Car-body and heavy-fabrication plants need to carry a spot-welding gun, or a workpiece of similar weight, between stations around the clock. They want a floor-mounted, six-axis heavy-payload robot arm, bolted to a concrete floor and driven from a separate control cabinet. It works among weld spatter and dust. Routine greasing must not mean taking joints apart. The plant moves its robots by fork truck. Power is 400 V three-phase. The tool also needs signals and 5 bar air, both delivered near the elbow.

The maker is a medium-sized machine builder. It has machining, gear cutting, sheet-metal, welding, painting and assembly shops of its own, and regular suppliers of castings, forgings, mouldings, extrusions, springs and drive components.

| Need | Target or limit |
|---|---|
| Output | 1,500 a year |
| Payload, held at full reach | 165 kg |
| Reach, vertical turning axis to wrist centre | at least 2,350 mm |
| Static moment, axes 4 / 5 / 6 | 900 / 900 / 450 N m |
| Turn about the vertical | full circle, no dead sector |
| Speed, axes 1–3 | at least 90°/s |
| Speed, axes 4 and 5 / axis 6 | at least 110 / 180°/s |
| Repeatability | ±0.5 mm |
| Mass, with lifting fittings | at most 1,600 kg |
| End stops, axes 1–3 | stop the arm at full load and speed |
| Tool face | ISO 9409-1-125-6-M10 |
| Fork tines | up to 150 × 50 mm |
| Works cost, without cabinet | €27,000 |

**Design reasoning**

**What the shoulder has to hold**

I start at full stretch, because that case sizes everything behind it. I set the shoulder axis 325 mm ahead of the turning axis and the lower arm at 1,035 mm. The wrist centre lies 1,256 mm along and 260 mm above the elbow axis, which is 1,283 mm in a straight line. With the arm leaning 80° forward, the reach is 325 + 1,035 cos 10° + 1,283 = 2,627 mm.

The payload weighs 1,620 N. With the full wrist moment it asks 1,620 × 1.283 + 900 = 2,980 N m of axis 3. With forearm and wrist I estimate 4,460 N m. At the shoulder, load and links together come to about 10 kN m.

An unaided shoulder drive would need twice the reducer I want to pay for. A counterweight giving 5.7 kN m on a 0.6 m lever would weigh 5,700 / (9.81 × 0.6) = 970 kg, which breaks the mass limit. A spring balancer does it in a can behind the shoulder. Its rod pulls on a crank pin 180 mm from the shoulder axis, and the can swings on trunnions 750 mm behind that axis. With the arm upright the pin points straight at the trunnions, so the balancer gives no moment where the lower arm's own weight has no lever. At 80° forward the two nested springs, 81 N/mm together, are compressed 390 mm. They pull with just under 32 kN on a lever of 180 mm, or 5.7 kN m. The worst remainder over the range is an estimated 4,980 N m.

I also weigh driving the elbow from the turret through a parallel link. That keeps about 80 kg of motor and reducer off the arm, but those cost only 80 × 9.81 × 1.035 = 810 N m at the shoulder, which the springs help to carry. The link would add a second arm and more bearings, and limit the elbow's swing. I put the drive at the elbow.

**Six drives, few kinds**

The cost aim decides the drive list. Axes 1 to 3 use the same type of 30 N m servo motor, and axes 2 and 3 the same type of 225:1 cycloidal reducer. Axes 2 and 3 each get 30 × 225 × 0.8 = 5,400 N m, against 4,980 and 4,460. The reducer's own angular contact bearings serve as the joint's bearing. The lower arm also has an outboard ball bearing on a pin in a side plate, because the balancer pulls well to one side of the reducer.

Axis 1 needs a hole for the cables, so its motor stands 170 mm off-centre. A 24-tooth pinion drives a 112-tooth gear on a hollow 41:1 reducer, 191:1 in all. The gears come before the reducer, so their backlash shrinks: 0.2 mm at a radius of 140 mm, divided by 41, is 0.09 mm at full reach.

For the wrist, motors out at the hand would be simplest, but they would add bulk where the gun must enter a body. I put all three behind the forearm, above the elbow axis. They drive three concentric shafts through spur gears. The outer tube drives the axis 4 reducer. The middle tube reaches axis 5 through a mitre pair. The inner bar reaches axis 6 through two mitre pairs and three spur gears.

The ratings come to 1,200, 1,050 and 590 N m against 900, 900 and 450. With the large reductions last, the shafts stay slim. The 19 mm bar carries 37 N m at its motor's peak and winds up 1.9° over its 906 mm, which is 0.03° at the tool. The price is coupling: turning axis 4 also moves 5 and 6, and the controller must take that out.

**A full circle and still a stop**

A fixed lug against a fixed stop leaves a dead sector. I let the head of an M24 screw under the turning part push a loose steel block along an arc-shaped trough in the base, until the block meets a square tube. That gives 182° each way. The drive's peak of 11,000 N m presses with 11,000 / 0.248 = 44 kN, which the tube should bear: on the 350 mm² beside its screw holes that is 126 MPa, and S235 yields at 235. In an overrun it should fold at about 80 kN over 65 mm and take 5.2 kJ, against an estimated 4.3 kJ at full speed, reach and load. The tube is then replaced.

Axes 2 and 3 have 50 mm polyurethane buffers. Peak torque presses them at 13,500 / 0.264 = 51 kN and 13,500 / 0.236 = 57 kN, or 26 and 29 MPa.

**Iron inboard, aluminium outboard**

At 1,500 a year, patterns and core boxes pay for themselves and die-casting tools of this size don't. Welded boxes would need many hours each, and the cost aim rules them out. So the large pieces are sand castings, with 3 mm of stock on most machined faces.

The base is grey iron. It doesn't move, and six deep ribs carry the reducer seat to its walls. Turret, side plate and lower arm are ductile iron, because they carry the balancer's pull. Elbow casing, forearm and the hand's housing are A356, since each kilogram there loads two drives. The wrist body stays in ductile iron.

The lower arm is a cored box with walls about 11 mm thick. Windows in its outer face let a driver reach the hub screws. Guards and small plates are laser-cut from sheet, with no tools to pay for. Pins and flanged journals are turned from bar, and the spur gears are hobbed in 16MnCr5 and case-hardened.

**Cables**

The harness rises through a pipe with an 86 mm bore, so axis 1 only twists it. Near the shoulder axis it is clipped on both sides of the joint, and a 420 mm span between the clips bends as the arm swings. At the elbow, a 900 mm loop covers the whole swing. Fabric sleeves and a sheet cover keep spatter off. The tool's two signal sockets and its air union sit on a plate at the front of the elbow casing.

**Building and greasing it**

The order runs from the floor up: base, axis 1 reducer, gear and pipe, turret, shoulder reducer, lower arm. The balancer is closed in a press. On the robot, a jacking screw in the can's end pushes the rod out until the eye meets the crank pin's bore. The side plate follows, then the elbow, the forearm with its shafts, and the hand. The axis 1 motor goes in with the turret; the other five, the harness and the grease come last. Every reducer is greased through outside nipples or plugs, and the old grease leaves at plugs of its own.

**Check against the brief**

- Payload at full reach: not shown yet. I estimate 4,980 N m against 5,400 at the shoulder. The margin is only 8%, so the springs' force must be tested, and the moment worked out again from weighed links and the weakest springs. If it passes 5,400, the springs or the drive must grow.
- Reach: met, 2,627 mm.
- Wrist moments: met, 1,200, 1,050 and 590 N m. Axis 5 has 150 N m left for the hand's own weight. That would carry 150 / (9.81 × 0.248) = 62 kg at the tool face, more than the whole hand weighs.
- Full circle: met, ±180° of working range.
- Speed: met, 105°/s on axes 1 to 3, 130 on 4 and 5, and 210 on 6. The shoulder motor then turns at 17.5 × 225 = 3,940 rpm of its 4,000. Full torque at that speed is about 12 kW from a 4.5 kW motor, so it lasts only for a short move.
- Repeatability: to be tested.
- Mass: met by estimate. Link by link, with fork pockets, I get about 1,400 kg, to be weighed.
- End stops: axis 1 misses it if the drive still pushes at its peak, since that adds 44 × 0.065 = 2.9 kJ to the 4.3, and the tube takes only 5.2. Axes 2 and 3 miss it too. Their buffers don't bear a crash at full speed, and must be renewed after one. Nor is it shown that they bear the 26 and 29 MPa of the drives' peak torque. Before release, all three axes need stops that absorb the crash and the drive's push together, proved by crush tests. The model doesn't have these stops yet; it still has the tube and buffers described above.
- Tool face: met, with a 160 mm rim, an 80 mm bore and six M10 on a 125 mm circle.
- Fork tines: met, the pockets open 188 × 68 mm.
- Tool services and outside greasing: met.
- Supply: met, all six motors are 400 V three-phase types.
- Floor fixing: open. The feet have eight holes for M20 anchors, whose pull in an emergency stop must be calculated for the plant's concrete.
- Round-the-clock duty among dust and spatter: to be tested. First I must work out the fatigue of springs and castings, the bearings' life and the motors' heat over a working cycle.
- Cost: not costed, and to be priced piece by piece before release. Shared drives, sand castings and untooled sheet parts serve it. The flat axis 1 reducer, built to order, works against it.
- Output: the processes suit 1,500 a year; capacity is to be tested.

Three weak spots remain. The crush tubes lie under the axis 1 reducer, so the arm and that reducer must be lifted off to replace one. The wrist has no vent, so its outlet plugs must stay out for a while after greasing. Many cast edges must be deburred by hand before painting.

design.py (build123d, millimetres) builds the pieces and their assembly, and ends with product, the parts list, where each made piece names the folder of its shop programs. Its other words: bodies: what moves as one, the first standing still; joins: how the copies of a body hold; joints: a tree, each at 0 in the pose drawn; after: joints that move first; stops: copies that meet at the end of a range; loops: pins that close a linkage; couples: gears, screws, belts and cables; followers: pushed along until they touch; springs: their two ends; cables: drawn only; order: each copy with the way it comes from, and how far; show: about six seconds of the product at work; stands: false if it is held, hung or bolted down; mounted: what a wall, door or bench holds; pushed: stays until it is moved on; yearly: how many are made in a year; spec: the ratings, loads, sizes and flows of such a product; drives: what moves each axis; tools: tool points with their payload. Part 1 of 5:

FILE: design.py
import math
from collections import namedtuple
from functools import cache

from build123d import *


# ---------------------------------------------------------------- axes and pose
SHOULDER_X, SHOULDER_Z = -325, 670
ARM_LENGTH, ELBOW_RISE, FOREARM_REACH, FLANGE_REACH = 1035, 260, 1256, 248
ARM_SLOPE, FOREARM_DIP, WRIST_ROLL, WRIST_BEND = 30, 9, 15, 83
STOCK = 3  # left on a casting's faces for machining
RIM_BREAK = 1  # what facing leaves of the chamfer that is cast on a flange's rim
DRAFT = 1.5
BACKLASH = 0.04  # of the module, taken off each gear's teeth
UP, DOWN, LEFT, RIGHT, FRONT, REAR = (0, 0, 1), (0, 0, -1), (0, -1, 0), (0, 1, 0), (-1, 0, 0), (1, 0, 0)

# ---------------------------------------------------------------- standard parts
PITCH = {4: 0.7, 5: 0.8, 6: 1, 8: 1.25, 10: 1.5, 12: 1.75, 16: 2, 20: 2.5, 24: 3, 33: 2}
CLEAR = {4: 4.5, 5: 5.5, 6: 6.6, 8: 9, 10: 11, 12: 13.5, 16: 17.5, 20: 22}
HEAD = {4: (7, 3), 5: (8.5, 4), 6: (10, 5), 8: (13, 6), 10: (16, 8), 12: (18, 10), 16: (24, 14), 24: (36, 19)}  # ISO 4762: head, key
SINK = {5: 10, 6: 11, 8: 15, 10: 18, 12: 20, 16: 26}
WASHERS = {8: (8.4, 15, 1.6), 12: (13, 24, 2.5)}  # ISO 7092 and 7089, under heads that bear on cast aluminium: bore, outside, thickness
SPOT_FACE, CLOCK_PIN, DOWEL = 2, (10, 24), (12, 40)  # depth of a screw head's seat in a cast face; the spring pins that clock the links; the dowels
KEYS = {15: (5, 5, 3), 17: (5, 5, 3), 20: (6, 6, 3.5), 24: (8, 7, 4), 32: (10, 8, 5), 40: (8, 7, 4), 44: (8, 7, 4), 60: (10, 6, 3.7)}  # by seat: width, height, depth in the shaft; DIN 6885 keys, below the seat's usual size on the tubes of 40, 44 and 60
CLIPS = {15: (14.3, 1, 1.1, 2.2, 3.6), 17: (16.2, 1, 1.1, 2.3, 3.8), 20: (19, 1.2, 1.3, 2.6, 4), 40: (37.5, 1.75, 1.85, 4.4, 6),
         60: (57, 2, 2.15, 5.8, 7.4)}  # DIN 471 by shaft: groove, thickness, slot, back, lug
BORE_CLIPS = {35: (37, 1.5, 1.6, 3.4, 5.4), 42: (44.5, 1.75, 1.85, 4.1, 5.9), 52: (55, 2, 2.15, 4.7, 6.7), 80: (83.5, 2.5, 2.65, 7, 8.5), 85: (88.5, 3, 3.15, 7, 8.6), 95: (98.5, 3, 3.15, 8.1, 8.8),
              90: (92.5, 2, 2.15, 3.4, 0)}  # DIN 472 by bore, likewise; 90 is a plain snap ring
SHIMS, SHIM = {15: 21, 40: 50}, 1  # DIN 988 by shaft: outside; a pack's nominal thickness
BEARINGS = {"6202": (15, 35, 11), "6205": (25, 52, 15), "3208": (40, 80, 30.2), "6004": (20, 42, 12), "6012": (60, 95, 18), "6212": (60, 110, 22), "6903": (17, 30, 7),
            "6808": (40, 52, 7), "6814": (70, 90, 10), "6820": (100, 125, 13), "NA4908": (40, 62, 22), "22209": (45, 85, 28)}
INNER_PROUD = {"NA4908": 0.5}  # the sealed kind's inner ring is 23 wide
NEEDLES = (20, 26, 20)  # HK2020
SEAT_GRIP, LIGHT_GRIP = 0.01, 0.04  # interference of the k5 and N7 bearing seats, and of the P7 seat in the aluminium hand and the needles' drawn cup, drawn on the rings
DOWEL_GRIP = 0.03  # a dowel's tight hole is reamed so much under size
SLIDE, FLOAT = 0.03, 2  # a floating ring's play on its seat, and its room along it
CORD, CORD_ROOM, CORD_DEPTH = 3, 4, 2.4  # O-rings go onto a spigot, and end in a step at the mouth of its bore
Motor = namedtuple("Motor", "side length cap spigot bolts screw shaft shoulder tip key")
MAIN_MOTOR = Motor(side=194, length=330, cap=62, spigot=125, bolts=78.5, screw=12, shaft=32, shoulder=10, tip=70, key=40)
WRIST_MOTOR = Motor(side=142, length=216, cap=50, spigot=110, bolts=58.3, screw=10, shaft=24, shoulder=10, tip=50, key=32)
ROLL_MOTOR = WRIST_MOTOR._replace(length=280, cap=64)
MOTOR_FLANGE, SPIGOT_HIGH = 20, 8


# ---------------------------------------------------------------- drawing helpers
def polar(radius, angle, centre=(0, 0)):
    return (centre[0] + radius * math.cos(math.radians(angle)), centre[1] + radius * math.sin(math.radians(angle)))


def circle(count, radius, start=0.0, centre=(0, 0)):
    return [polar(radius, start + 360 * k / count, centre) for k in range(count)]


def clusters(count, radius, step, start, centre=(0, 0)):
    """Three arcs of screws, one on each post of a reducer's carrier."""
    return [polar(radius, start + 120 * post + step * (k - (count - 1) / 2), centre) for post in range(3) for k in range(count)]


def corners(width, height, centre=(0, 0)):
    return [(centre[0] + i * width / 2, centre[1] + j * height / 2) for i, j in ((-1, -1), (1, -1), (1, 1), (-1, 1))]


def oblong(u0, u1, v0, v1, radius=0):
    return [(u0, v0, radius), (u1, v0, radius), (u1, v1, radius), (u0, v1, radius)]


def mirrored(half):
    return [*half, *[(p[0], -p[1], *p[2:]) for p in reversed(half)]]


def on_x(x, spots):
    return [(x, u, v) for u, v in spots]


def on_y(y, spots):
    return [(u, y, v) for u, v in spots]


def on_z(z, spots):
    return [(u, v, z) for u, v in spots]


def facing(at, way):
    """The plane at a point that looks along way."""
    return Plane(origin=at, x_dir=RIGHT if abs(way[0]) > 1e-6 else REAR, z_dir=way)


def outline(points):
    """A face through points (u, v), or (u, v, radius) where the corner is round."""
    ends = []
    for before, here, after in zip([points[-1], *points], points, [*points[1:], points[0]]):
        tip, radius = Vector(*here[:2]), here[2] if len(here) > 2 else 0
        back, on = (Vector(*before[:2]) - tip).normalized(), (Vector(*after[:2]) - tip).normalized()
        half = math.radians(back.get_angle(on)) / 2
        leg = radius / math.tan(half)
        ends.append((tip + back * leg, tip + (back + on).normalized() * (radius / math.sin(half) - radius), tip + on * leg) if radius else (tip,))
    edges = []
    for corner, following in zip(ends, [*ends[1:], ends[0]]):
        if len(corner) == 3:
            edges.append(Edge.make_three_point_arc(*corner))
        if (following[0] - corner[-1]).length > 1e-6:
            edges.append(Edge.make_line(corner[-1], following[0]))
    return Face(Wire(edges))


def slab(points, plane, height, edge=0):
    """An outline extruded from a plane, its two rims rounded."""
    solid = Solid.extrude(plane * outline(points), plane.z_dir * height)
    rims = [e for e in solid.edges() if abs((e @ 0 - e @ 1).dot(plane.z_dir)) < 1e-6]
    return solid.fillet(edge, rims) if edge else solid


def drafted(points, plane, height, edge=0):
    """An outline drawn up from a mould's parting, its far rim rounded."""
    solid = Solid.extrude_taper(plane * outline(points), plane.z_dir * height, DRAFT)
    return solid.fillet(edge, solid.faces().sort_by(Axis(plane.origin, plane.z_dir))[-1].edges()) if edge else solid


def slab_x(points, x0, x1, edge=0):
    return slab(points, Plane.YZ.offset(x0), x1 - x0, edge)


def slab_y(points, y0, y1, edge=0):
    return slab(points, Plane.XZ.offset(-y1), y1 - y0, edge)


def slab_z(points, z0, z1, edge=0):
    return slab(points, Plane.XY.offset(z0), z1 - z0, edge)


def faced_rim(radius, face, stock):
    """Two points of a section, outer one first: the chamfer cast on a rim whose face loses that much stock."""
    return [(radius, face - math.copysign(RIM_BREAK, stock)), (radius - abs(stock) - RIM_BREAK, face + stock)]


def spun(profile, at=(0, 0, 0), way=UP):
    """A section of points (radius, height) revolved about way."""
    return facing(at, way) * Solid.revolve(Plane.XZ * outline(profile), 360, Axis.Z)


def rod(d, start, end, at=(0, 0, 0), way=UP, edge=0):
    return spun([(0, start), (d / 2, start, edge), (d / 2, end, edge), (0, end)], at, way)


def rod_x(d, x0, x1, spot=(0, 0), edge=0):
    return rod(d, x0, x1, (0, *spot), REAR, edge)


def rod_y(d, y0, y1, spot=(0, 0), edge=0):
    return rod(d, y0, y1, (spot[0], 0, spot[1]), RIGHT, edge)


def rod_z(d, z0, z1, spot=(0, 0), edge=0):
    return rod(d, z0, z1, (*spot, 0), UP, edge)


def ring(inner, outer, z0, z1):
    return spun(oblong(inner / 2, outer / 2, z0, z1))


def boss(d, height, at, way):
    """A cast boss that flows into the face it stands on."""
    return spun([(0, -3), (d / 2 + height, -3), (d / 2 + height, -0.5), (d / 2, height / 4, height / 2), (d / 2 - 1, height, height / 4), (0, height)], at, way)


def sector(inner, outer, start, end, radius, centre=(0, 0)):
    """The outline of a piece of a ring, with round corners."""
    out = []
    for r, way in ((outer, 1), (inner, -1)):
        lead = math.degrees(1.5 * radius / r)  # a straight end takes the corner
        half = (end - start) / 2 - lead
        tip, far = r / math.cos(math.radians(lead)), r / math.cos(math.radians(half))
        out += [(*polar(tip, start, centre), radius), (*polar(far, (start + end) / 2, centre), r), (*polar(tip, end, centre), radius)][::way]
    return out


# ---------------------------------------------------------------- machined features; way points out of the metal
Cut = namedtuple("Cut", "kind points way size depth core", defaults=(0,))
FACE_CORNER, LEAD_IN, SLOT_PLAY = 32, 0.8, 0.5


def facing_cut(points, way, size, depth=STOCK + 1, core=0):
    """A flat seat, round or (width, height), cleared depth above the points; core: the diameter inside which there is no metal."""
    return Cut("face", points, way, size, depth, core)


def bore(points, way, d, depth, core=None):
    """A fitting bore with a lead-in; core: the hole that is there before."""
    return Cut("bore", points, way, d, depth, d - 2 * STOCK if core is None else core)


def spigot(points, way, d, depth, outer):
    """A fitting boss, cleared all round out to outer."""
    return Cut("spigot", points, way, d, depth, outer)


def cord_step(points, way, d):
    return Cut("step", points, way, d + 2 * CORD_ROOM, CORD_DEPTH, d)


def back_face(points, way, inner, outer):
    """The ring that screw heads bear on, behind a flange that is cut from its mating side."""
    return Cut("back", points, way, outer, STOCK + 1, inner)


def clip_slot(points, way, d):
    """The groove of a bore's circlip, over a bearing whose face is at the points."""
    return Cut("slot", points, way, BORE_CLIPS[d][0], BORE_CLIPS[d][2], d)


def back_spot(points, way, d):
    """A seat behind a bore, cut through it; the points lie 1 mm off the cast face."""
    return Cut("slot", points, way, d, STOCK + 1)


def pocket(points, way, shape, depth):
    """A cored pocket with an outline, milled on its walls and its floor."""
    return Cut("pocket", points, way, shape, depth)


def dowel_slot(points, way, d, depth):
    """A reamed hole drawn out along the line of its two dowels, so that it only sets the angle."""
    return Cut("oblong", points, way, d, depth)


def drill(points, way, d, depth):
    return Cut("drill", points, way, d, depth)


def ream(points, way, d, depth):
    return Cut("ream", points, way, d, depth)


def sink(points, way, d, depth):
    return Cut("sink", points, way, d, depth)


def tap(points, way, d, depth):
    return Cut("tap", points, way, d, depth)


def sunk(points, way, d, through, depth):
    """Clearance holes, counterbored for socket screws."""
    return [drill(points, way, CLEAR[d], through), sink(points, way, SINK[d], depth)]


def spot_face(points, way, d, depth=SPOT_FACE):
    """The seats of socket screws, in the cast face at the points."""
    return sink(points, way, SINK[d], depth)


def pin_hole(points, way):
    return drill(points, way, CLOCK_PIN[0], CLOCK_PIN[1] / 2 + 1)


def cutter(cut):
    """What a feature takes away, at the origin."""
    if cut.kind == "face":
        return slab_z([(*c, FACE_CORNER) for c in corners(*cut.size)], 0, cut.depth) if isinstance(cut.size, tuple) else rod_z(cut.size, 0, cut.depth)
    if cut.kind == "slot":
        return rod_z(cut.size, 0, cut.depth)
    if cut.kind == "pocket":
        return slab_z(cut.size, -cut.depth, 1)
    if cut.kind == "back":
        return ring(cut.core, cut.size, -cut.depth, 0)
    r, top = cut.size / 2, 1
    if cut.kind == "oblong":
        return slab_z(oblong(-r, r, -r - SLOT_PLAY, r + SLOT_PLAY, r), -cut.depth, top)
    if cut.kind == "step":
        return spun([(0, top), (r, top), (r, -cut.depth), (cut.core / 2 + LEAD_IN, -cut.depth), (cut.core / 2, -cut.depth - LEAD_IN), (0, -cut.depth - LEAD_IN)])
    if cut.kind == "spigot":
        return spun([(r - LEAD_IN - top, top), (r, -LEAD_IN), (r, -cut.depth), (cut.core / 2, -cut.depth), (cut.core / 2, top)])
    if cut.kind == "bore":
        return spun([(0, top), (r + LEAD_IN, top), (r + LEAD_IN, 0), (r, -LEAD_IN), (r, -cut.depth), (0, -cut.depth)])
    if cut.kind == "tap":
        minor, floor = r - PITCH[cut.size] / 2, -cut.depth - 2 * PITCH[cut.size]
        return spun([(0, top), (r, top), (r, -cut.depth), (minor, -cut.depth), (minor, floor), (0, floor)])
    return rod_z(cut.size, -cut.depth, top)


def machine(cuts):
    """Takes the features out of the part being built."""
    for kinds in (("face",), ("spigot",), ("bore",), ("step", "slot", "back"), ("sink", "pocket", "oblong"), ("drill", "ream", "tap")):
        tools = [facing(p, c.way) * tool for c in cuts if c.kind in kinds for tool in [cutter(c)] for p in c.points]
        if tools:
            add(tools, mode=Mode.SUBTRACT)


def machined(blank, cuts):
    with BuildPart() as piece:
        add(blank)
        machine(cuts)
    return piece.part


# ---------------------------------------------------------------- turned pieces and gears, about z
Turned = namedtuple("Turned", "start outside inside grooves keyways threads slots", defaults=((), (), (), (), ()))  # steps are (diameter, z where it ends), and a third size if a seal's lead-in cone takes so much of its start (+) or end (-)
Gear = namedtuple("Gear", "module teeth start end")
EDGE_BREAK = 0.5


def contour(start, steps, outward):
    """The points (radius, z) along a row of diameters, with every proud corner broken."""
    points, heights = [], [start, *(step[1] for step in steps)]
    for k, (d, _, *cone) in enumerate(steps):
        for z, other, way in ((heights[k], k - 1, 1), (heights[k + 1], k + 1, -1)):
            proud = (d - steps[other][0]) * outward / 2 if 0 <= other < len(steps) else 9
            pair = [(d / 2 - outward * EDGE_BREAK, z), (d / 2, z + way * EDGE_BREAK)] if proud > 0.9 and d else [(d / 2, z)]
            points += [(d / 2, z + cone[0])] if cone and cone[0] * way > 0 else pair[::way]
    return points


def keyway_outline(seat, z0, z1):
    return oblong(-KEYS[seat][0] / 2, KEYS[seat][0] / 2, z0, z1, KEYS[seat][0] / 2)


def clip_groove(seat, face, way):
    """The groove of a circlip that lies against face, on that side of it."""
    d, _, slot, *_ = CLIPS[seat]
    return (d, *sorted((face, face + way * slot)))


def bore_groove(seat, face, way):
    d, _, slot, *_ = BORE_CLIPS[seat]
    return (d, *sorted((face, face + way * slot)))


def turned(shape, cuts=()):
    inside = contour(shape.start, shape.inside or [(0, shape.outside[-1][1])], -1)
    with BuildPart() as piece:
        revolve(Plane.XZ * outline(contour(shape.start, shape.outside, 1) + inside[::-1]), Axis.Z)
        for d, z0, z1 in shape.grooves:
            add(ring(d, d + 12, z0, z1), mode=Mode.SUBTRACT)
        for d, z0, z1 in shape.slots:
            add(rod_z(d, z0, z1), mode=Mode.SUBTRACT)
        for seat, z0, z1 in shape.keyways:
            add(slab_x(keyway_outline(seat, z0, z1), seat / 2 - KEYS[seat][2], seat / 2 + 1), mode=Mode.SUBTRACT)
        machine(cuts)
    return piece.part


def hub_keyway(seat):
    """Width, and reach from the axis."""
    width, height, depth = KEYS[seat]
    return width, seat / 2 + height - depth + 0.3


def key_slot(seat, z0, z1):
    width, reach = hub_keyway(seat)
    return slab_z(oblong(0, reach, -width / 2, width / 2), z0, z1)


def half_tooth(module, teeth, radius):
    """Half the angle that a 20 degree involute tooth takes at a radius."""
    involute = lambda a: math.tan(a) - a
    base = module * teeth / 2 * math.cos(math.radians(20))
    return math.degrees((math.pi / 2 - BACKLASH) / teeth + involute(math.radians(20)) - involute(math.acos(min(base / radius, 1))))


def tooth_gaps(gear):
    """The ring round a gear's teeth; one tooth points along x."""
    pitch, edges = gear.module * gear.teeth / 2, []
    root, tip = pitch - 1.25 * gear.module, pitch + gear.module + 0.5
    radii = (root, max(root + gear.module / 4, pitch * math.cos(math.radians(20))), pitch, tip)
    for k in range(gear.teeth):
        middle = 360 * k / gear.teeth
        rise, fall = ([polar(r, middle + side * half_tooth(gear.module, gear.teeth, r)) for r in radii] for side in (-1, 1))
        following = polar(root, middle + 360 / gear.teeth - half_tooth(gear.module, gear.teeth, root))
        edges += [Edge.make_line(*rise[:2]), Edge.make_three_point_arc(*rise[1:]), Edge.make_line(rise[3], fall[3]),
                  Edge.make_three_point_arc(*fall[:0:-1]), Edge.make_line(fall[1], fall[0]), Edge.make_line(fall[0], following)]
    return Plane.XY.offset(gear.start) * Face(Wire.make_circle(tip + 5), [Wire(edges)])


def spur(shape, gear, seat=0, cuts=()):
    with BuildPart() as piece:
        add(turned(shape, cuts))
        extrude(tooth_gaps(gear), gear.end - gear.start, dir=UP, mode=Mode.SUBTRACT)
        if seat:
            add(key_slot(seat, shape.start - 1, shape.outside[-1][1] + 1), mode=Mode.SUBTRACT)
    return piece.part


def tip_circle(gear):
    return gear.module * (gear.teeth + 2)


def meshed(driver, driver_teeth, place, teeth):
    """place, turned about its z until its gear meshes with the driver's."""
    def bearing_of(other, own):
        seen = Plane(own.inverse() * other)
        toward = seen.origin + seen.z_dir
        return math.degrees(math.atan2(toward.Y, toward.X))
    return place * Rot(0, 0, bearing_of(driver, place) + (bearing_of(place, driver) * driver_teeth + 180) / teeth)


def bent(section, width, thickness):
    """A strip bent along the points (u, v) of its middle line, the inner radius one thickness; it lies from z = 0 to width."""
    line, sides = [Vector(*p) for p in section], []
    for side in (1, -1):
        edge = []
        for k, point in enumerate(line):
            back, on = (point - line[k - 1] if k else line[1] - point).normalized(), (line[k + 1] - point if k + 1 < len(line) else point - line[k - 1]).normalized()
            shift = Vector(-(back + on).Y, (back + on).X) * (side * thickness / 2 / (1 + back.dot(on)))
            turn = back.cross(on).Z * side
            edge.append((*tuple(point + shift)[:2], 0 if abs(turn) < 1e-6 else thickness if turn > 0 else 2 * thickness))
        sides += edge[::side]
    return slab_z(sides, 0, width)


# ---------------------------------------------------------------- base
BASE_TOP, BASE_SEAT, BASE_SIDE, BASE_REAR, FOOT_TOP, BASE_DECK = 185, 200, 335, 440, 40, 171
BASE_WALL = mirrored([(-340, -235, 20), (-265, -235, 30), (-190, -290, 15), (-190, -BASE_SIDE, 10), (194, -BASE_SIDE, 10), (194, -285, 15), (235, -245, 30), (320, -245, 30), (360, -270, 12), (BASE_REAR + STOCK, -270, 10)])
BASE_ROOM = mirrored([(-328, -223, 10), (-261, -223, 30), (-178, -284, 20), (-178, -319, 10), (182, -319, 10), (182, -280, 20), (230, -233, 30), (323, -233, 30), (363, -254, 12), (424, -254, 10)])
FORK_XS, FORK_WIDTH, FORK_BAR, FOOT_OUT = (-292, 317), 125, 20, 345
FORK_ROOT, FORK_TIP, POCKET_SPAN, POCKET_HEIGHT, POCKET_WALL = 306, 586, 200, 80, 6
FORK_SCREWS = [(-26, 325), (26, 325)]
FEET = [(x, side) for side in (-1, 1) for x in FORK_XS]
PANEL_THICK, PANEL_Z = 4, 95
PANEL_SCREWS = [*corners(500, 152, (0, PANEL_Z)), (0, PANEL_Z + 76)]
PANEL_PLUGS, PANEL_SOCKETS = (-195, -130, 130, 195), [(65, 120), (65, 78)]
PLUG_SCREWS = corners(32, 103)  # size 16B rectangular connector
BATTERY_X, BATTERY_Z = 120, 68
BATTERY_PLATE_SCREWS = corners(112, 146, (BATTERY_X, 95))
BATTERY_SCREWS = [(BATTERY_X + dx, BATTERY_Z) for dx in (-47, 47)]
GUARD_SCREWS, GUARD_WIDTH = [(386, -130), (386, 130)], 300
J1_CARRIER_SCREWS = circle(12, 150, 15)
J1_PILOT, J1_PILOT_DEPTH, PIPE_D, PIPE_SEAL = 220, 12, 100, (95, 120, 12)
SEAT_FLOOR, SEAT_UNDER = BASE_SEAT - J1_PILOT_DEPTH, 165
J1_OUTLET, OUTLET_SPOT, OUTLET_BOSS = polar(80, 115), (-100, 90), 305  # J1's old grease leaves under the reducer, through a hose to a plug in the base's side
# J1's stop: the head of a screw under the reducer's case pushes a loose steel block along a trough in the deck, until that meets a crush tube, 182 degrees either way. The case covers the block.
# A tube bears the drive's peak, 44 kN; in an overrun it folds at about 80 kN over 65 mm and takes 5.2 kJ, against 4.3 kJ at full speed
STOP_RADIUS, STOP_SCREW, STOPPER_SWING, STOPPER_WIDTH, STOPPER_HIGH = 248, (24, 25), 13, 60, 65
TROUGH_FLOOR, TROUGH_WALL, TROUGH_CORNER = 148, 14, 11
CRUSH_ANGLE, CRUSH_SIDE, CRUSH_WALL, CRUSH_LENGTH, CRUSH_SCREW = 30, 40, 3, 90, 28  # a tube's middle lies so many degrees from the trough's; its screw stands so far behind its middle
STOPPER_MITRE = CRUSH_ANGLE - STOPPER_SWING
STOPPER_HALF = (STOP_RADIUS * math.sin(math.radians(STOPPER_MITRE)) - CRUSH_LENGTH / 2) / math.cos(math.radians(STOPPER_MITRE))
STOPPER_CORNER = math.hypot(STOP_RADIUS + STOPPER_WIDTH / 2, STOPPER_HALF + STOPPER_WIDTH / 2 * math.tan(math.radians(STOPPER_MITRE)))
TROUGH_RADII = (STOP_RADIUS - STOPPER_WIDTH / 2 - 0.5, round(STOPPER_CORNER + 0.2, 1))  # the block runs on its inner flank and its two outer corners
CRUSH_TUBES = [Rot(0, 0, 180 + side * CRUSH_ANGLE) * Pos(STOP_RADIUS, 0, TROUGH_FLOOR) * Rot(0, 0, side * 90) for side in (-1, 1)]
CRUSH_TUBE_CUTS = [drill([(CRUSH_SCREW, 0, CRUSH_SIDE)], UP, SINK[8], CRUSH_WALL + 2), drill([(CRUSH_SCREW, 0, CRUSH_WALL)], UP, CLEAR[8], CRUSH_WALL + 2)]
BASE_RIBS, RIB_THICK, RIB_FOOT, RIB_FILLET = ((40, 348), (90, 312), (140, 334), (220, 334), (270, 312), (320, 348)), 16, 55, 8  # angle and reach of each
RIB_POST = 38
TRUNK_CLIP, BRANCH_CLIP, LEAD_CLIP, CLIP_BAND, CLIP_TAB = 36, 26, 19, 4, 16  # bores of the harness's P-clips; their screws stand CLIP_TAB beside the bore
CLIP_PAD_X, CLIP_PAD_Z, TRUNK_Y, BRANCH_Y, EARTH_Y = 250, 135, -30, 30, -102  # under the deck
BASE_CLIP_SCREWS = [(CLIP_PAD_X, y) for y in (TRUNK_Y - TRUNK_CLIP / 2 - CLIP_TAB, BRANCH_Y + BRANCH_CLIP / 2 + CLIP_TAB, EARTH_Y)]
BASE_PADS, BASE_TOP_HOLES = [(-165, -BASE_SIDE), (402, -270)], [(380, -242), (410, -242)]


def trough(grow=0, ends=0):
    """The outline of the stopper's trough: an arc, with a straight end for each crush tube."""
    inner, outer, run = TROUGH_RADII[0] - grow, TROUGH_RADII[1] + grow, CRUSH_LENGTH / 2 + grow + ends
    end = lambda r, side: (*polar(run, 180 + side * (CRUSH_ANGLE + 90), polar(r, 180 + side * CRUSH_ANGLE)), TROUGH_CORNER)
    arc = lambda r: (-r / math.cos(math.radians(CRUSH_ANGLE)), 0, r)
    return [end(outer, -1), arc(outer), end(outer, 1), end(inner, 1), arc(inner), end(inner, -1)]


BASE_CUTS = [
    facing_cut([(x, side * 285, 0) for x, side in FEET], DOWN, (200, 170)),
    drill([(x + dx, side * 282, 0) for x, side in FEET for dx in (-36, 20)], DOWN, 24, FOOT_TOP + 2),  # M20 floor anchors
    tap([(x + dx, side * y, 0) for x, side in FEET for dx, y in FORK_SCREWS], DOWN, 16, FOOT_TOP + 2),
    tap(on_z(CLIP_PAD_Z, BASE_CLIP_SCREWS), DOWN, 8, 18),
    facing_cut([(0, 0, BASE_SEAT)], UP, 440, core=100),
    bore([(0, 0, BASE_SEAT)], UP, J1_PILOT, J1_PILOT_DEPTH, 106), cord_step([(0, 0, BASE_SEAT)], UP, J1_PILOT),
    bore([(0, 0, SEAT_FLOOR)], UP, PIPE_SEAL[1], PIPE_SEAL[2], 106),
    tap([(*J1_OUTLET, SEAT_FLOOR)], UP, 12, SEAT_FLOOR - SEAT_UNDER + 1), tap(on_y(BASE_SIDE, [OUTLET_SPOT]), RIGHT, 12, BASE_SIDE - OUTLET_BOSS + 1),
    pocket([(0, 0, BASE_TOP)], UP, trough(), BASE_TOP - TROUGH_FLOOR), tap([tuple((tube * Pos(CRUSH_SCREW, 0, 0)).position) for tube in CRUSH_TUBES], UP, 8, TROUGH_WALL + 1),
    tap(on_z(BASE_SEAT, J1_CARRIER_SCREWS), UP, 16, 30), tap(on_z(BASE_TOP, GUARD_SCREWS), UP, 6, 16), tap(on_z(BASE_TOP, BASE_TOP_HOLES), UP, 8, 16),
    facing_cut([(BASE_REAR, 0, PANEL_Z)], REAR, (590, 230)), tap(on_x(BASE_REAR, PANEL_SCREWS), REAR, 6, 18),
    tap(on_y(-BASE_SIDE, BATTERY_PLATE_SCREWS), LEFT, 6, 18),
    *[tap([(x, y - 4, z) for z in (59, 116)], LEFT, 10, 22) for x, y in BASE_PADS]]


def base_rib(reach):
    """It grows out of the seat's underside, is deepest where the moment is greatest, flows into the deck, and sweeps down into a post in the wall."""
    half, root = RIB_THICK / 2, BASE_DECK + 5
    web = slab_y([(60, root), (60, SEAT_UNDER + 3), (92, SEAT_UNDER - 6, 50), (175, RIB_FOOT, 90), (reach - 55, RIB_FOOT, 50), (reach, 16), (reach, root)], -half, half, 5)
    flare = [(half + 2 * RIB_FILLET, root), (half + 2 * RIB_FILLET, BASE_DECK + 0.5), (half - 0.5, BASE_DECK - 1, RIB_FILLET), (half - 1, BASE_DECK - 2 * RIB_FILLET)]
    return web + slab_x([*flare, *((-u, *rest) for u, *rest in reversed(flare))], 180, reach - 6) + rod_z(RIB_POST, 9, root + 2, (reach, 0), 3)


def base_casting():
    with BuildPart() as base:
        add(slab_z(BASE_WALL, 5, BASE_TOP, 5))
        add([slab_z(oblong(x - 66, x + 66, *sorted((side * 225, side * FOOT_OUT)), 18), -STOCK, FOOT_TOP, 3) for x, side in FEET])
        add([slab_z(oblong(x - 110 * (x > 0) - 20, x + 110 * (x < 0) + 20, *sorted((side * 238, side * 330)), 8), 8, FOOT_TOP - 5) for x, side in FEET])
        add(spun([(284, 180), (302, 180), (300, 220, 4), (287, 220, 4)]))
        add([slab_y(oblong(x - 22, x + 22, 28, 142, 8), y - 4, y + 8, 2) for x, y in BASE_PADS])
        add([slab_z(BASE_ROOM, -20, BASE_DECK, 8), rod_z(140, 100, 200)], mode=Mode.SUBTRACT)
        add(spun([(53, SEAT_UNDER), (120, SEAT_UNDER), (128, 152, 4), (235, 152, 40), (283, BASE_DECK + 3), (213, BASE_DECK + 3), (213, BASE_TOP - 0.5), (200, BASE_TOP + 0.5, 10), (200, BASE_SEAT + STOCK), (53, BASE_SEAT + STOCK)]))  # reducer seat, tapering into the deck
        add([Rot(0, 0, angle) * base_rib(reach) for angle, reach in BASE_RIBS])
        add(slab_z(oblong(CLIP_PAD_X - 12, CLIP_PAD_X + 12, EARTH_Y - 14, 76, 8), CLIP_PAD_Z, BASE_DECK + 4))  # pad of the clips and the earth screw
        add(rod_y(30, OUTLET_BOSS, BASE_SIDE - 4, OUTLET_SPOT, 3))
        add(slab_z(trough(TROUGH_WALL, TROUGH_WALL), TROUGH_FLOOR - TROUGH_WALL, BASE_DECK + 8, 6))
        add(slab_z(trough(-STOCK), TROUGH_FLOOR + STOCK, BASE_TOP + 1), mode=Mode.SUBTRACT)
        add(slab_x(oblong(-232, 232, 34, 156, 12), 415, 450), mode=Mode.SUBTRACT)
        add(slab_y(oblong(BATTERY_X - 51, BATTERY_X + 51, BATTERY_Z - 42, BATTERY_Z + 46, 8), -345, -310), mode=Mode.SUBTRACT)
        add(slab_x(oblong(-35, 35, -10, 45, 12), -350, -310), mode=Mode.SUBTRACT)  # drain notch
    return base.part


def make_base():
    return machined(base_casting(), BASE_CUTS)


def plate(points, thickness, holes=(), windows=()):
    """A flat sheet; holes are (spots, diameter)."""
    with BuildPart() as sheet:
        extrude(outline(points), thickness, dir=UP)
        add([rod_z(d, -1, thickness + 1, spot) for spots, d in holes for spot in spots] + [slab_z(w, -1, thickness + 1) for w in windows], mode=Mode.SUBTRACT)
    return sheet.part


def make_fork_bar():
    return plate(oblong(-FORK_WIDTH / 2 + 8, FORK_WIDTH / 2 - 8, FORK_ROOT, FORK_TIP - 20, 6), FORK_BAR, [(FORK_SCREWS, CLEAR[16])])


def make_j1_stopper():
    """Its ends are mitred, so that they meet the crush tubes squarely."""
    half, slant = STOPPER_WIDTH / 2, math.tan(math.radians(STOPPER_MITRE))
    return plate(mirrored([(u, STOPPER_HALF - u * slant) for u in (half, -half)]), STOPPER_HIGH)


def crush_tube_blank():
    with BuildPart() as tube:
        with BuildSketch(Plane.YZ), Locations((0, CRUSH_SIDE / 2)):
            RectangleRounded(CRUSH_SIDE, CRUSH_SIDE, 2 * CRUSH_WALL)
            RectangleRounded(CRUSH_SIDE - 2 * CRUSH_WALL, CRUSH_SIDE - 2 * CRUSH_WALL, CRUSH_WALL, mode=Mode.SUBTRACT)
        extrude(amount=CRUSH_LENGTH / 2, both=True)
    return tube.part


def make_crush_tube():
    return machined(crush_tube_blank(), CRUSH_TUBE_CUTS)


def make_fork_pocket():
    with BuildPart() as pocket:
        with BuildSketch(Plane.YZ):
            RectangleRounded(POCKET_SPAN, POCKET_HEIGHT, 2 * POCKET_WALL)
            RectangleRounded(POCKET_SPAN - 2 * POCKET_WALL, POCKET_HEIGHT - 2 * POCKET_WALL, POCKET_WALL, mode=Mode.SUBTRACT)
        extrude(amount=FORK_WIDTH / 2, both=True)
    return pocket.part


SOCKET_HOLE, SOCKET_PLATE_AT, SOCKET_PLATE_THICK = 22.5, (65, 99), 2
SOCKET_PLATE_SCREWS = corners(48, 92, SOCKET_PLATE_AT)
PANEL_CUTS = [tap(on_z(PANEL_THICK, [(y + u, PANEL_Z + v) for y in PANEL_PLUGS for u, v in PLUG_SCREWS] + SOCKET_PLATE_SCREWS), UP, 4, PANEL_THICK + 1)]


def connector_panel_blank():
    return plate(oblong(-264, 264, 8, 182, 5), PANEL_THICK, [(PANEL_SCREWS, CLEAR[6])],
                 [[(*c, 8) for c in corners(36, 78, SOCKET_PLATE_AT)], *[oblong(y - 18, y + 18, PANEL_Z - 43, PANEL_Z + 43, 3) for y in PANEL_PLUGS]])


def make_connector_panel():
    return machined(connector_panel_blank(), PANEL_CUTS)


def make_socket_plate():
    return plate([(*c, 4) for c in corners(62, 106, SOCKET_PLATE_AT)], SOCKET_PLATE_THICK, [(SOCKET_PLATE_SCREWS, CLEAR[4]), (PANEL_SOCKETS, SOCKET_HOLE)])


BATTERY_PLATE_CUTS = [tap(on_z(PANEL_THICK, BATTERY_SCREWS), UP, 4, PANEL_THICK + 1)]


def battery_plate_blank():
    return plate(oblong(BATTERY_X - 68, BATTERY_X + 66, 12, 178, 4), PANEL_THICK, [(BATTERY_PLATE_SCREWS, CLEAR[6])], [oblong(BATTERY_X - 40, BATTERY_X + 40, BATTERY_Z - 39, BATTERY_Z + 39, 4)])


def make_battery_plate():
    return machined(battery_plate_blank(), BATTERY_PLATE_CUTS)


GUARD_SLOT = (-22, 12, 9)  # over each screw: from, to, half width
GUARD_SECTION = [(368, BASE_TOP + PANEL_THICK / 2), (412, BASE_TOP + PANEL_THICK / 2), (412, 268), (330, 268)]


def make_dog_guard():
    with BuildPart() as guard:
        add(Plane.XZ.offset(-GUARD_WIDTH / 2) * bent(GUARD_SECTION, GUARD_WIDTH, PANEL_THICK))
        add([rod_z(CLEAR[6], 180, 195, spot) for spot in GUARD_SCREWS], mode=Mode.SUBTRACT)
        add([slab_z(oblong(x + GUARD_SLOT[0], x + GUARD_SLOT[1], y - GUARD_SLOT[2], y + GUARD_SLOT[2], GUARD_SLOT[2]), 255, 280) for x, y in GUARD_SCREWS], mode=Mode.SUBTRACT)
    return guard.part


# ---------------------------------------------------------------- J1
TABLE_FOOT, TABLE_RIM, TABLE_SEAT, TURRET_FOOT, TURRET_DECK, J1_MOTOR_SEAT = 226, 251, 245, 315, 355, 372
J1_CASE, J1_TOP, TABLE_PILOT = 470, 286, 472
J1_CASE_SCREWS = [polar(252, middle + step) for middle in (26, 135, 227, 313) for step in (-11, 0, 11)]
CENTRE_GEAR, J1_PINION = Gear(2.5, 112, 302, 324), Gear(2.5, 24, 47, 71)
J1_MOTOR_SPOT = polar(CENTRE_GEAR.module * (CENTRE_GEAR.teeth + J1_PINION.teeth) / 2, 70)
CENTRE_GEAR_SCREWS, PIPE_SCREWS = circle(6, 78), circle(4, 60, 45)
GEAR_ROOF, PIPE_TOP, PIPE_FLANGE = 328, 338, 134
DOG_ANGLE, DOG_SCREWS = -15, [(302, -14), (302, 14)]
TABLE_CUTS = [
    facing_cut([(0, 0, TURRET_FOOT)], UP, 600, core=440), bore([(0, 0, TURRET_FOOT)], UP, TABLE_PILOT, 8, J1_CASE - 6),
    drill(on_z(TURRET_FOOT, J1_CASE_SCREWS), UP, CLEAR[16], TURRET_FOOT - TABLE_SEAT + 4),
    tap(on_z(TABLE_RIM, [tuple((Rot(0, 0, DOG_ANGLE) * Pos(*p)).position)[:2] for p in DOG_SCREWS] + circle(18, 302, 15)[:-2]), UP, 10, 27),
    facing_cut([(0, 0, TABLE_SEAT)], DOWN, 546, 6, J1_CASE - 8), bore([(0, 0, TABLE_SEAT)], DOWN, J1_CASE, TURRET_FOOT - TABLE_SEAT - 7)]


def table_casting():
    with BuildPart() as table:
        revolve(Plane.XZ * outline([(275, TABLE_FOOT), (320, TABLE_FOOT), (319, TABLE_RIM, 4), (281, TABLE_RIM, 6), (279, TURRET_FOOT + STOCK), (232.5, TURRET_FOOT + STOCK), (231, TABLE_SEAT - STOCK), (274.5, TABLE_SEAT - STOCK)]), Axis.Z)
    return table.part


def make_j1_table():
    return machined(table_casting(), TABLE_CUTS)


DOG_THICK = 6  # the dog trips a J1 limit switch, which is an option and isn't fitted


def make_j1_dog():
    return plate([(290, -26, 4), (318, -26, 10), (372, -14, 5), (372, 14, 5), (318, 26, 10), (290, 26, 4)], DOG_THICK, [(DOG_SCREWS, CLEAR[10])])


SLEEVE_TOP = 180  # the centre gear is piloted on the reducer's input sleeve
CENTRE_GEAR_BLANK = Turned(CENTRE_GEAR.start - 4, [(SLEEVE_TOP + 20, CENTRE_GEAR.start), (tip_circle(CENTRE_GEAR), CENTRE_GEAR.end)], [(SLEEVE_TOP, CENTRE_GEAR.start), (125, CENTRE_GEAR.start + 13), (118, CENTRE_GEAR.end)])
CENTRE_GEAR_CUTS = sunk(on_z(CENTRE_GEAR.end, CENTRE_GEAR_SCREWS), UP, 8, 23, 9)
J1_PINION_BLANK = Turned(MAIN_MOTOR.shoulder, [(48, J1_PINION.start), (tip_circle(J1_PINION), J1_PINION.end)], [(MAIN_MOTOR.shaft, J1_PINION.end)])
# The pipe is centred by the gear's bearing: its flange has play in the turret until it is screwed up.
CABLE_PIPE = Turned(158, [(PIPE_SEAL[0] - 4, 160), (PIPE_SEAL[0], 196, 8), (PIPE_SEAL[0] + 1, CENTRE_GEAR.start - 1), (PIPE_D, CENTRE_GEAR.start + 13), (106, GEAR_ROOF), (PIPE_FLANGE - 0.6, PIPE_TOP)], [(86, PIPE_TOP)])
CABLE_PIPE_CUTS = [tap(on_z(PIPE_TOP, PIPE_SCREWS), UP, 6, PIPE_TOP - GEAR_ROOF + 1)]
WASHER_THICK = 4
SHAFT_WASHER = Turned(0, [(38, WASHER_THICK)], [(9, WASHER_THICK)])


def make_centre_gear():
    return spur(CENTRE_GEAR_BLANK, CENTRE_GEAR, cuts=CENTRE_GEAR_CUTS)


def make_j1_pinion():
    return spur(J1_PINION_BLANK, J1_PINION, MAIN_MOTOR.shaft)


def make_cable_pipe():
    return turned(CABLE_PIPE, CABLE_PIPE_CUTS)


def make_shaft_washer():
    return turned(SHAFT_WASHER)


# ---------------------------------------------------------------- turret and side plate
SHOULDER, TRUNNION = (SHOULDER_X, SHOULDER_Z), (425, SHOULDER_Z)
BALANCER_Y, CHEEK_IN, CHEEK_OUT, CAP_SEAT = -165, 157, 203, 195  # the cheeks' faces lie either side of the balancer
WALL_IN, WALL_OUT, PLATE_IN, PLATE_OUT = BALANCER_Y + CHEEK_IN, BALANCER_Y + CHEEK_OUT, BALANCER_Y - CHEEK_IN, BALANCER_Y - CHEEK_OUT
MAIN_BODY, MAIN_FLANGE, MAIN_FLANGE_FROM, MAIN_FLANGE_TO, MAIN_FACE, MAIN_MOTOR_GAP = 360, 410, 30, 66, 116, 29  # J2 and J3 reducer, from its back
MAIN_BOLTS, MAIN_SEAL, SEAL_FLOOR, INPUT_D = 192, (48, 68, 10), -8, 48  # the seal's open side faces the reducer's grease
J2_BACK, J3_BACK = 41, -74
J2_SEAT, HOUSING_FACE, HOUSING_RIM = J2_BACK - MAIN_FLANGE_TO, -52, 115
FOOT_SCREWS, FOOT_THICK, SKIRT_IN = [(x, -310.5) for x in (-150, -60, 30, 120, 205)], 36, -334  # a driver passes between the balancer and the side plate
FOOT_PINS = [(-105, -297), (165, -297)]
TRUNNION_SCREWS, TRUNNION_PILOT = circle(12, 46, 15), 50
COVER_Y, COVER_SCREWS = -229, [(-278, 335), (-245, 335)]
BUFFER_ANGLES, BUFFER_RADIUS, BUFFER_LEAN, BUFFER_Y = (225, 57), 286, 22.5, -28  # the seats lean, so that a flank of the arm's lug meets a buffer squarely, 2 degrees past each end of J2
BUFFER_D, BUFFER_HIGH = 50, {2: 25, 3: 40}  # solid polyurethane: the drives' peak torque presses them with 26 and 29 MPa; they are renewed after a crash at speed
DECK_CLIP, J1_NIPPLE, J1_VENT = (-194, -170, 368), (-90, 100, TURRET_DECK), (120, -70, TURRET_DECK)

DECK_CLIP_SCREW = (DECK_CLIP[0], DECK_CLIP[1] - TRUNK_CLIP / 2 - CLIP_TAB, DECK_CLIP[2])
MOTOR_THREAD = 18  # blind, so that no motor screw opens into a grease room
TURRET_PLAN = [(-165, 298, 12), (185, 298, 12), (200, 225, 40), (282, 120, 60), (282, -150, 60), (240, SKIRT_IN + 3, 12), (-203, SKIRT_IN + 3, 12), (-203, COVER_Y, 10),
               (-295, COVER_Y, 8), (-295, -48, 20), (-425, -48, 12), (-425, 125, 30), (-250, 190, 60), (-175, 230, 30)]
TURRET_WALL = [(-150, 340), (255, 340), (255, 425, 60), (395, 570, 60), (488, 632, 45), (488, 722, 50), (385, 735, 80), (290, 765, 120), (-70, 765, 50), (-150, 850)]
BUFFERS = [Pos(SHOULDER_X, BUFFER_Y, SHOULDER_Z) * Rot(0, -angle, 0) * Pos(BUFFER_RADIUS, 0, 0) * Rot(flip, 0, 0) * Rot(0, -BUFFER_LEAN, 0) for angle, flip in zip(BUFFER_ANGLES, (180, 0))]
PEDESTAL_BACK, DECK_SINK, DECK_EDGE = -100, 10, TURRET_PLAN[0][1]
LEAD_CLIPS = [Plane((180, WALL_OUT, 450), REAR, RIGHT).location, Plane((PEDESTAL_BACK, 63, 455), LEFT, REAR).location]  # of the J1 and the J2 motor's leads
DECK_HOLES = [(x + dx, 336) for x in (-115, 135) for dx in (-27, -9, 9, 27)]
TURRET_CUTS = [
    spigot([(0, 0, TURRET_FOOT - 6)], DOWN, TABLE_PILOT - 0.1, 6, 580), drill(on_z(TURRET_FOOT, J1_CASE_SCREWS), DOWN, CLEAR[16], TURRET_DECK - TURRET_FOOT + 2),
    bore([(0, 0, GEAR_ROOF)], DOWN, PIPE_FLANGE, PIPE_TOP - GEAR_ROOF, 92), bore([(*J1_MOTOR_SPOT, GEAR_ROOF)], DOWN, MAIN_MOTOR.spigot, J1_MOTOR_SEAT - GEAR_ROOF + 4),
    drill(on_z(PIPE_TOP, PIPE_SCREWS), DOWN, CLEAR[6], TURRET_DECK - PIPE_TOP + 1),
    facing_cut([(*J1_MOTOR_SPOT, J1_MOTOR_SEAT)], UP, (200, 200), 6), cord_step([(*J1_MOTOR_SPOT, J1_MOTOR_SEAT)], UP, MAIN_MOTOR.spigot),
    tap(on_z(J1_MOTOR_SEAT, corners(2 * MAIN_MOTOR.bolts, 2 * MAIN_MOTOR.bolts, J1_MOTOR_SPOT)), UP, 12, MOTOR_THREAD),
    tap([DECK_CLIP_SCREW], UP, 8, 26), tap([J1_NIPPLE], UP, 6, TURRET_DECK - GEAR_ROOF + 1), tap([J1_VENT], UP, 12, TURRET_DECK - GEAR_ROOF + 1),
    facing_cut([(18, -305, TURRET_DECK)], UP, (500, 72)), tap(on_z(TURRET_DECK, FOOT_SCREWS), UP, 16, 30), drill(on_z(TURRET_DECK, FOOT_PINS), UP, 12, 20),
    facing_cut(on_y(J2_SEAT, [SHOULDER]), RIGHT, MAIN_FLANGE + 2, 6, MAIN_BODY - 6), tap(on_y(J2_SEAT, circle(24, MAIN_BOLTS, 0, SHOULDER)), RIGHT, 12, 29),
    bore(on_y(HOUSING_FACE, [SHOULDER]), LEFT, MAIN_BODY, J2_SEAT - HOUSING_FACE + 4),
    tap(on_y(HOUSING_RIM, [polar(238, a, SHOULDER) for a in range(45, 226, 15)]), RIGHT, 10, 16),  # for the limit switch dogs
    sink(on_y(WALL_OUT, [TRUNNION]), RIGHT, 122, CHEEK_OUT - CAP_SEAT), bore(on_y(BALANCER_Y + CAP_SEAT, [TRUNNION]), RIGHT, TRUNNION_PILOT, 40),
    tap(on_y(BALANCER_Y + CAP_SEAT, [(TRUNNION[0] + u, TRUNNION[1] + v) for u, v in TRUNNION_SCREWS]), RIGHT, 6, 14),
    tap(on_y(WALL_OUT + 5, [(305, 663), (305, 715)]), RIGHT, 10, 16), tap(on_y(WALL_OUT, [(215, 680), (215, 735), (215, 450)]), RIGHT, 10, 14),
    tap(on_y(COVER_Y, COVER_SCREWS), LEFT, 6, 15),
    spot_face(on_z(TURRET_DECK, J1_CASE_SCREWS), UP, 16, DECK_SINK), tap(on_y(DECK_EDGE, DECK_HOLES), RIGHT, 8, 14),
    *[tap([tuple((clip * Pos(0, LEAD_CLIP / 2 + CLIP_TAB, 0)).position)], tuple(Plane(clip).z_dir), 8, 16) for clip in LEAD_CLIPS],
    *[tap([tuple(buffer.position)], tuple(Plane(buffer).z_dir), 10, 16) for buffer in BUFFERS]]


def turret_casting():
    with BuildPart() as turret:
        add(slab_z(TURRET_PLAN, TURRET_FOOT + 1, TURRET_DECK, 5))
        add(spun([(0, TURRET_FOOT - 6), (239, TURRET_FOOT - 6), (239, TURRET_FOOT - STOCK), (281, TURRET_FOOT - STOCK), (281, 335), (0, 335)]))
        add(slab_z(oblong(-195, 232, SKIRT_IN + 5, -274, 8), 345, TURRET_DECK + STOCK))
        add(slab_z([(*c, 15) for c in corners(188, 188, J1_MOTOR_SPOT)], 345, J1_MOTOR_SEAT + STOCK))
        add(rod_z(24, 345, DECK_CLIP[2], DECK_CLIP_SCREW[:2], 1))  # post of the harness's clip
        add(slab_y(TURRET_WALL, WALL_IN, WALL_OUT, 9))
        add(slab_y([(110, 385, 15), (225, 385, 15), (225, 440, 40), (345, 570, 15), (345, 718, 15), (280, 738, 15), (110, 738, 15)], WALL_IN - 20, WALL_OUT - 20, 8), mode=Mode.SUBTRACT)
        add(slab_y(oblong(-45, 88, 545, 738, 15), WALL_IN - 20, WALL_OUT - 20, 8), mode=Mode.SUBTRACT)
        add(slab_y([(-82, TURRET_DECK), (82, TURRET_DECK), (82, 520, 60), (-82, 520, 60)], WALL_IN - 5, WALL_OUT + 5), mode=Mode.SUBTRACT)  # arch for the harness
        add(slab_y([(-428, 322, 10), (-428, 405, 60), (-520, 520, 10), (PEDESTAL_BACK, 620, 10), (PEDESTAL_BACK, 322, 10)], -45, 85, 8))  # pedestal
        add(slab_y(oblong(-408, -118, 360, 600, 14), -60, 63, 8) - rod_y(490, -70, 70, SHOULDER), mode=Mode.SUBTRACT)
        add([slab_x([(70, 345), (160, 345), (160, 362, 8), (70, 445)], x - 9, x + 9, 5) for x in (-290, -125)])  # gussets
        add(spun([(170, HOUSING_FACE), (238, HOUSING_FACE, 8), (241, -5, 12), (263, 8, 12), (265, 70, 60), (254, HOUSING_RIM, 4), (170, HOUSING_RIM)], (SHOULDER_X, 0, SHOULDER_Z), RIGHT))
        add(spun([(0, -70), (177, -70), (177, J2_SEAT + STOCK), (212, J2_SEAT + STOCK, 4), (216, J2_BACK + 19), (223, HOUSING_RIM + 1), (0, HOUSING_RIM + 1)], (SHOULDER_X, 0, SHOULDER_Z), RIGHT), mode=Mode.SUBTRACT)
        add([buffer * slab_y([(-62, 0), (25, 0, 5), (25, -18, 8), (-52, -62, 40), (-108, -62)], *span, 4) for buffer, span in zip(BUFFERS, ((-30, 22), (-22, 30)))])  # brackets of the J2 buffers
        add(slab_y(oblong(278, 332, 640, 738, 10), WALL_OUT - 8, WALL_OUT + 5, 3))
        add([rod_z(300, 300, GEAR_ROOF), rod_z(92, 300, 360), rod_z(MAIN_MOTOR.spigot - 6, 300, 380, J1_MOTOR_SPOT), rod_y(TRUNNION_PILOT - 6, -20, 50, TRUNNION)], mode=Mode.SUBTRACT)
        add([rod_z(142, 300, GEAR_ROOF, J1_MOTOR_SPOT), ring(330, 436, 300, 338) - slab_z(oblong(-75, 160, 0, 300), 290, 340)], mode=Mode.SUBTRACT)  # room for the gears
    return turret.part


def make_turret():
    return machined(turret_casting(), TURRET_CUTS)


PLATE_EDGE = [(-208, 312, 8), (246, 312, 8), (246, 440, 70), (400, 568, 120), (487, 625, 55), (487, 730, 58), (380, 732, 90), (290, 760, 150), (-415, 762, 88), (-415, 622, 85), (-210, 432, 70)]
PLATE_PADS, PLATE_BOSSES = (19, 273), [(-112, 613), (-128, 573), (-92, 470), (-94, 366)]
PLUG_SPOT, PLUG_HOLE = (-80, 665), 60
CAP_SCREWS, CAP_PILOT = circle(10, 60), 80
SIDE_PLATE_CUTS = [
    facing_cut([(18, SKIRT_IN + 36, TURRET_DECK)], DOWN, (520, 72)), drill(on_z(TURRET_DECK, FOOT_SCREWS), DOWN, CLEAR[16], FOOT_THICK + 2), drill(on_z(TURRET_DECK, FOOT_PINS), DOWN, 12, FOOT_THICK + 2),
    facing_cut(on_y(PLATE_OUT, [SHOULDER]), LEFT, 190), bore(on_y(PLATE_OUT, [SHOULDER]), LEFT, CAP_PILOT, 48), tap(on_y(PLATE_OUT, [(SHOULDER_X + u, SHOULDER_Z + v) for u, v in CAP_SCREWS]), LEFT, 12, 24),
    sink(on_y(PLATE_OUT, [TRUNNION]), LEFT, 122, CHEEK_OUT - CAP_SEAT), bore(on_y(BALANCER_Y - CAP_SEAT, [TRUNNION]), LEFT, TRUNNION_PILOT, 40),
    tap(on_y(BALANCER_Y - CAP_SEAT, [(TRUNNION[0] + u, TRUNNION[1] + v) for u, v in TRUNNION_SCREWS]), LEFT, 6, 14),
    bore(on_y(PLATE_OUT, [PLUG_SPOT]), LEFT, PLUG_HOLE, 18),
    tap(on_y(PLATE_OUT - 5, [(x, z) for x in PLATE_PADS for z in (665, 717)]), LEFT, 10, 23), tap(on_y(PLATE_OUT - 10, PLATE_BOSSES), LEFT, 8, 14), tap(on_y(PLATE_OUT, [(-126, 407)]), LEFT, 12, 18)]


def side_plate_casting():
    with BuildPart() as side:
        add(slab_y(PLATE_EDGE, PLATE_OUT, PLATE_IN, 7))
        add(slab_y([(-185, 385, 12), (226, 385, 12), (226, 450, 40), (352, 558, 15), (352, 718, 15), (285, 740, 40), (-122, 740, 12), (-122, 555, 20), (-215, 520, 12), (-215, 470, 12), (-185, 440, 12)], PLATE_OUT + 16, PLATE_IN + 20, 8), mode=Mode.SUBTRACT)
        add([slab_y(oblong(x - 7, x + 7, 378, 748), PLATE_OUT + 10, PLATE_IN - 3, 3) for x in (-18, 150)])  # ribs
        add(spun([(0, PLATE_OUT - 1), (82, PLATE_OUT - 1), (71, PLATE_OUT + 10, 12), (71, PLATE_IN + 1), (0, PLATE_IN + 1)], (-213, 0, 636), RIGHT), mode=Mode.SUBTRACT)  # window to the crank pin
        add(slab_z(oblong(-220, 260, SKIRT_IN, PLATE_IN + 5), 300, TURRET_DECK - STOCK), mode=Mode.SUBTRACT)  # the skirt clears the turret's deck
        add(rod_y(168, PLATE_OUT - STOCK, PLATE_IN - 1, SHOULDER, 2))
        add(slab_z(oblong(-190, 228, PLATE_OUT + 6, -272, 8), TURRET_DECK - STOCK, TURRET_DECK + FOOT_THICK, 3))  # foot
        add([slab_y(oblong(x - 35, x + 35, 640, 742, 12), PLATE_OUT - 5, PLATE_OUT + 8, 3) for x in PLATE_PADS])
        add([boss(30, 10, (x, PLATE_OUT, z), LEFT) for x, z in PLATE_BOSSES])
        add([rod_y(d - 6, PLATE_OUT - 10, PLATE_IN + 5, spot) for d, spot in ((CAP_PILOT, SHOULDER), (TRUNNION_PILOT, TRUNNION), (PLUG_HOLE, PLUG_SPOT))], mode=Mode.SUBTRACT)
    return side.part


def make_side_plate():
    return machined(side_plate_casting(), SIDE_PLATE_CUTS)


CAP_THICK, RING_BOSS = 18, -302
# The cap finds its place in the arm's outer bearing before it is screwed up, and the inner ring floats on its journal.
SHOULDER_CAP = Turned(PLATE_OUT - RING_BOSS - 22, [(60 - SLIDE, PLATE_OUT - RING_BOSS + FLOAT), (72, -46), (CAP_PILOT - 1, 0), (160, CAP_THICK)])
SHOULDER_CAP_CUTS = sunk(on_z(CAP_THICK, CAP_SCREWS), UP, 12, CAP_THICK + 1, 7)
CUP_BOSS, THRUST_WASHER, THRUST_FLOAT = 155, (32, 54, 1.5), 0.5  # the cup floats so much a side between the inner rings
TRUNNION_BEARING, THRUST_RECESS = CUP_BOSS - CAP_SEAT - BEARINGS["NA4908"][2], INNER_PROUD["NA4908"] + THRUST_FLOAT + THRUST_WASHER[2]
# The inner rings stand still under a load that keeps its direction, so the journals slide into them by hand; each ring lies between its journal's shoulder and a thrust washer
TRUNNION_CAP = Turned(TRUNNION_BEARING - INNER_PROUD["NA4908"], [(BEARINGS["NA4908"][0] - SLIDE, CUP_BOSS - CAP_SEAT + INNER_PROUD["NA4908"]), (TRUNNION_PILOT - 0.04, 0), (116, CAP_THICK + 2)])
TRUNNION_CAP_CUTS = sunk(on_z(CAP_THICK + 2, TRUNNION_SCREWS), UP, 6, CAP_THICK + 3, 6)


def make_shoulder_cap():
    return turned(SHOULDER_CAP, SHOULDER_CAP_CUTS)


def make_trunnion_cap():
    return turned(TRUNNION_CAP, TRUNNION_CAP_CUTS)


PLATE_RIM, PLATE_DOME = -14, -25  # the screw heads' seat, and the cast face round the motor's; the J2 motor plate is drawn in its reducer's frame
MAIN_MOTOR_SCREWS = corners(2 * MAIN_MOTOR.bolts, 2 * MAIN_MOTOR.bolts)
PLATE_NIPPLE, PLATE_DRAIN, GREASE_GAP = (-62, 112), (-62, -112), 2  # the gap leads the grease along the reducer's back
MOTOR_PLATE_CUTS = [
    facing_cut([(0, 0, MAIN_FLANGE_FROM)], UP, 440, core=340), bore([(0, 0, MAIN_FLANGE_FROM)], UP, MAIN_BODY, MAIN_FLANGE_FROM + 1, MAIN_BODY - 6), cord_step([(0, 0, MAIN_FLANGE_FROM)], UP, MAIN_BODY),
    drill(on_z(MAIN_FLANGE_FROM, circle(24, MAIN_BOLTS)), UP, CLEAR[12], MAIN_FLANGE_FROM - PLATE_RIM + SPOT_FACE + 1),
    facing_cut([(0, 0, -MAIN_MOTOR_GAP)], DOWN, 320), bore([(0, 0, -MAIN_MOTOR_GAP)], DOWN, MAIN_MOTOR.spigot, SPIGOT_HIGH + 1, 54), cord_step([(0, 0, -MAIN_MOTOR_GAP)], DOWN, MAIN_MOTOR.spigot),
    spot_face(on_z(PLATE_RIM - SPOT_FACE, circle(24, MAIN_BOLTS)), DOWN, 12),
    bore([(0, 0, SPIGOT_HIGH + 1 - MAIN_MOTOR_GAP)], DOWN, MAIN_SEAL[1], 12, 54), tap(on_z(-MAIN_MOTOR_GAP, MAIN_MOTOR_SCREWS), DOWN, 12, MOTOR_THREAD),
    tap(on_z(-MAIN_MOTOR_GAP, [PLATE_NIPPLE]), DOWN, 6, MAIN_MOTOR_GAP), tap(on_z(-MAIN_MOTOR_GAP, [PLATE_DRAIN]), DOWN, 12, MAIN_MOTOR_GAP)]


def motor_plate_casting():
    with BuildPart() as disc:
        revolve(Plane.XZ * outline([(28, -GREASE_GAP), (176, -GREASE_GAP, 1), (177, MAIN_FLANGE_FROM + STOCK), (208, MAIN_FLANGE_FROM + STOCK), (207, PLATE_RIM - SPOT_FACE, 2), (162, PLATE_RIM - SPOT_FACE, 10), (150, PLATE_DOME, 8), (27, PLATE_DOME)]), Axis.Z)
        pad = facing((0, 0, PLATE_DOME + 2), DOWN)
        add([drafted(shape, pad, PLATE_DOME + 2 + MAIN_MOTOR_GAP + STOCK) for shape in ([(*c, 16) for c in corners(200, 200)], oblong(PLATE_DRAIN[0] - 15, PLATE_DRAIN[0] + 15, -127, 127, 14))])  # the motor's seat, with an ear for nipple and plug
        add(spun([(0, -MAIN_MOTOR_GAP - STOCK), (27, -MAIN_MOTOR_GAP - STOCK), (27, PLATE_DOME), (28, -GREASE_GAP), (0, -GREASE_GAP)]), mode=Mode.SUBTRACT)
    return disc.part


def make_j2_motor_plate():
    return machined(motor_plate_casting(), MOTOR_PLATE_CUTS)


COVER_THICK, COVER_FRONT, COVER_BACK, COVER_HOLE = 4, -420, -100, (-372, 432)
COVER_SECTION = [(-220, COVER_Y - COVER_THICK / 2), (COVER_FRONT, COVER_Y - COVER_THICK / 2), (COVER_FRONT, COVER_BACK)]
ROOF_KNEE, ROOF_SLOPE, ROOF_LENGTH, ROOF_GAP = 441, 36, 32, 9  # the front flange leans in at its top, and keeps clear of the side
ROOF_SECTION = [(COVER_FRONT, ROOF_KNEE - 10), (COVER_FRONT, ROOF_KNEE), polar(ROOF_LENGTH, 90 - ROOF_SLOPE, (COVER_FRONT, ROOF_KNEE))]
COVER_EDGE = [(COVER_FRONT - 5, 302), (-240, 302, 2), (-240, 314, 2), (-227, 314, 2), (-227, 365, 10), (-335, 464, 10), (-400, 464, 10), (COVER_FRONT + 8, 436), (COVER_FRONT - 5, 436)]
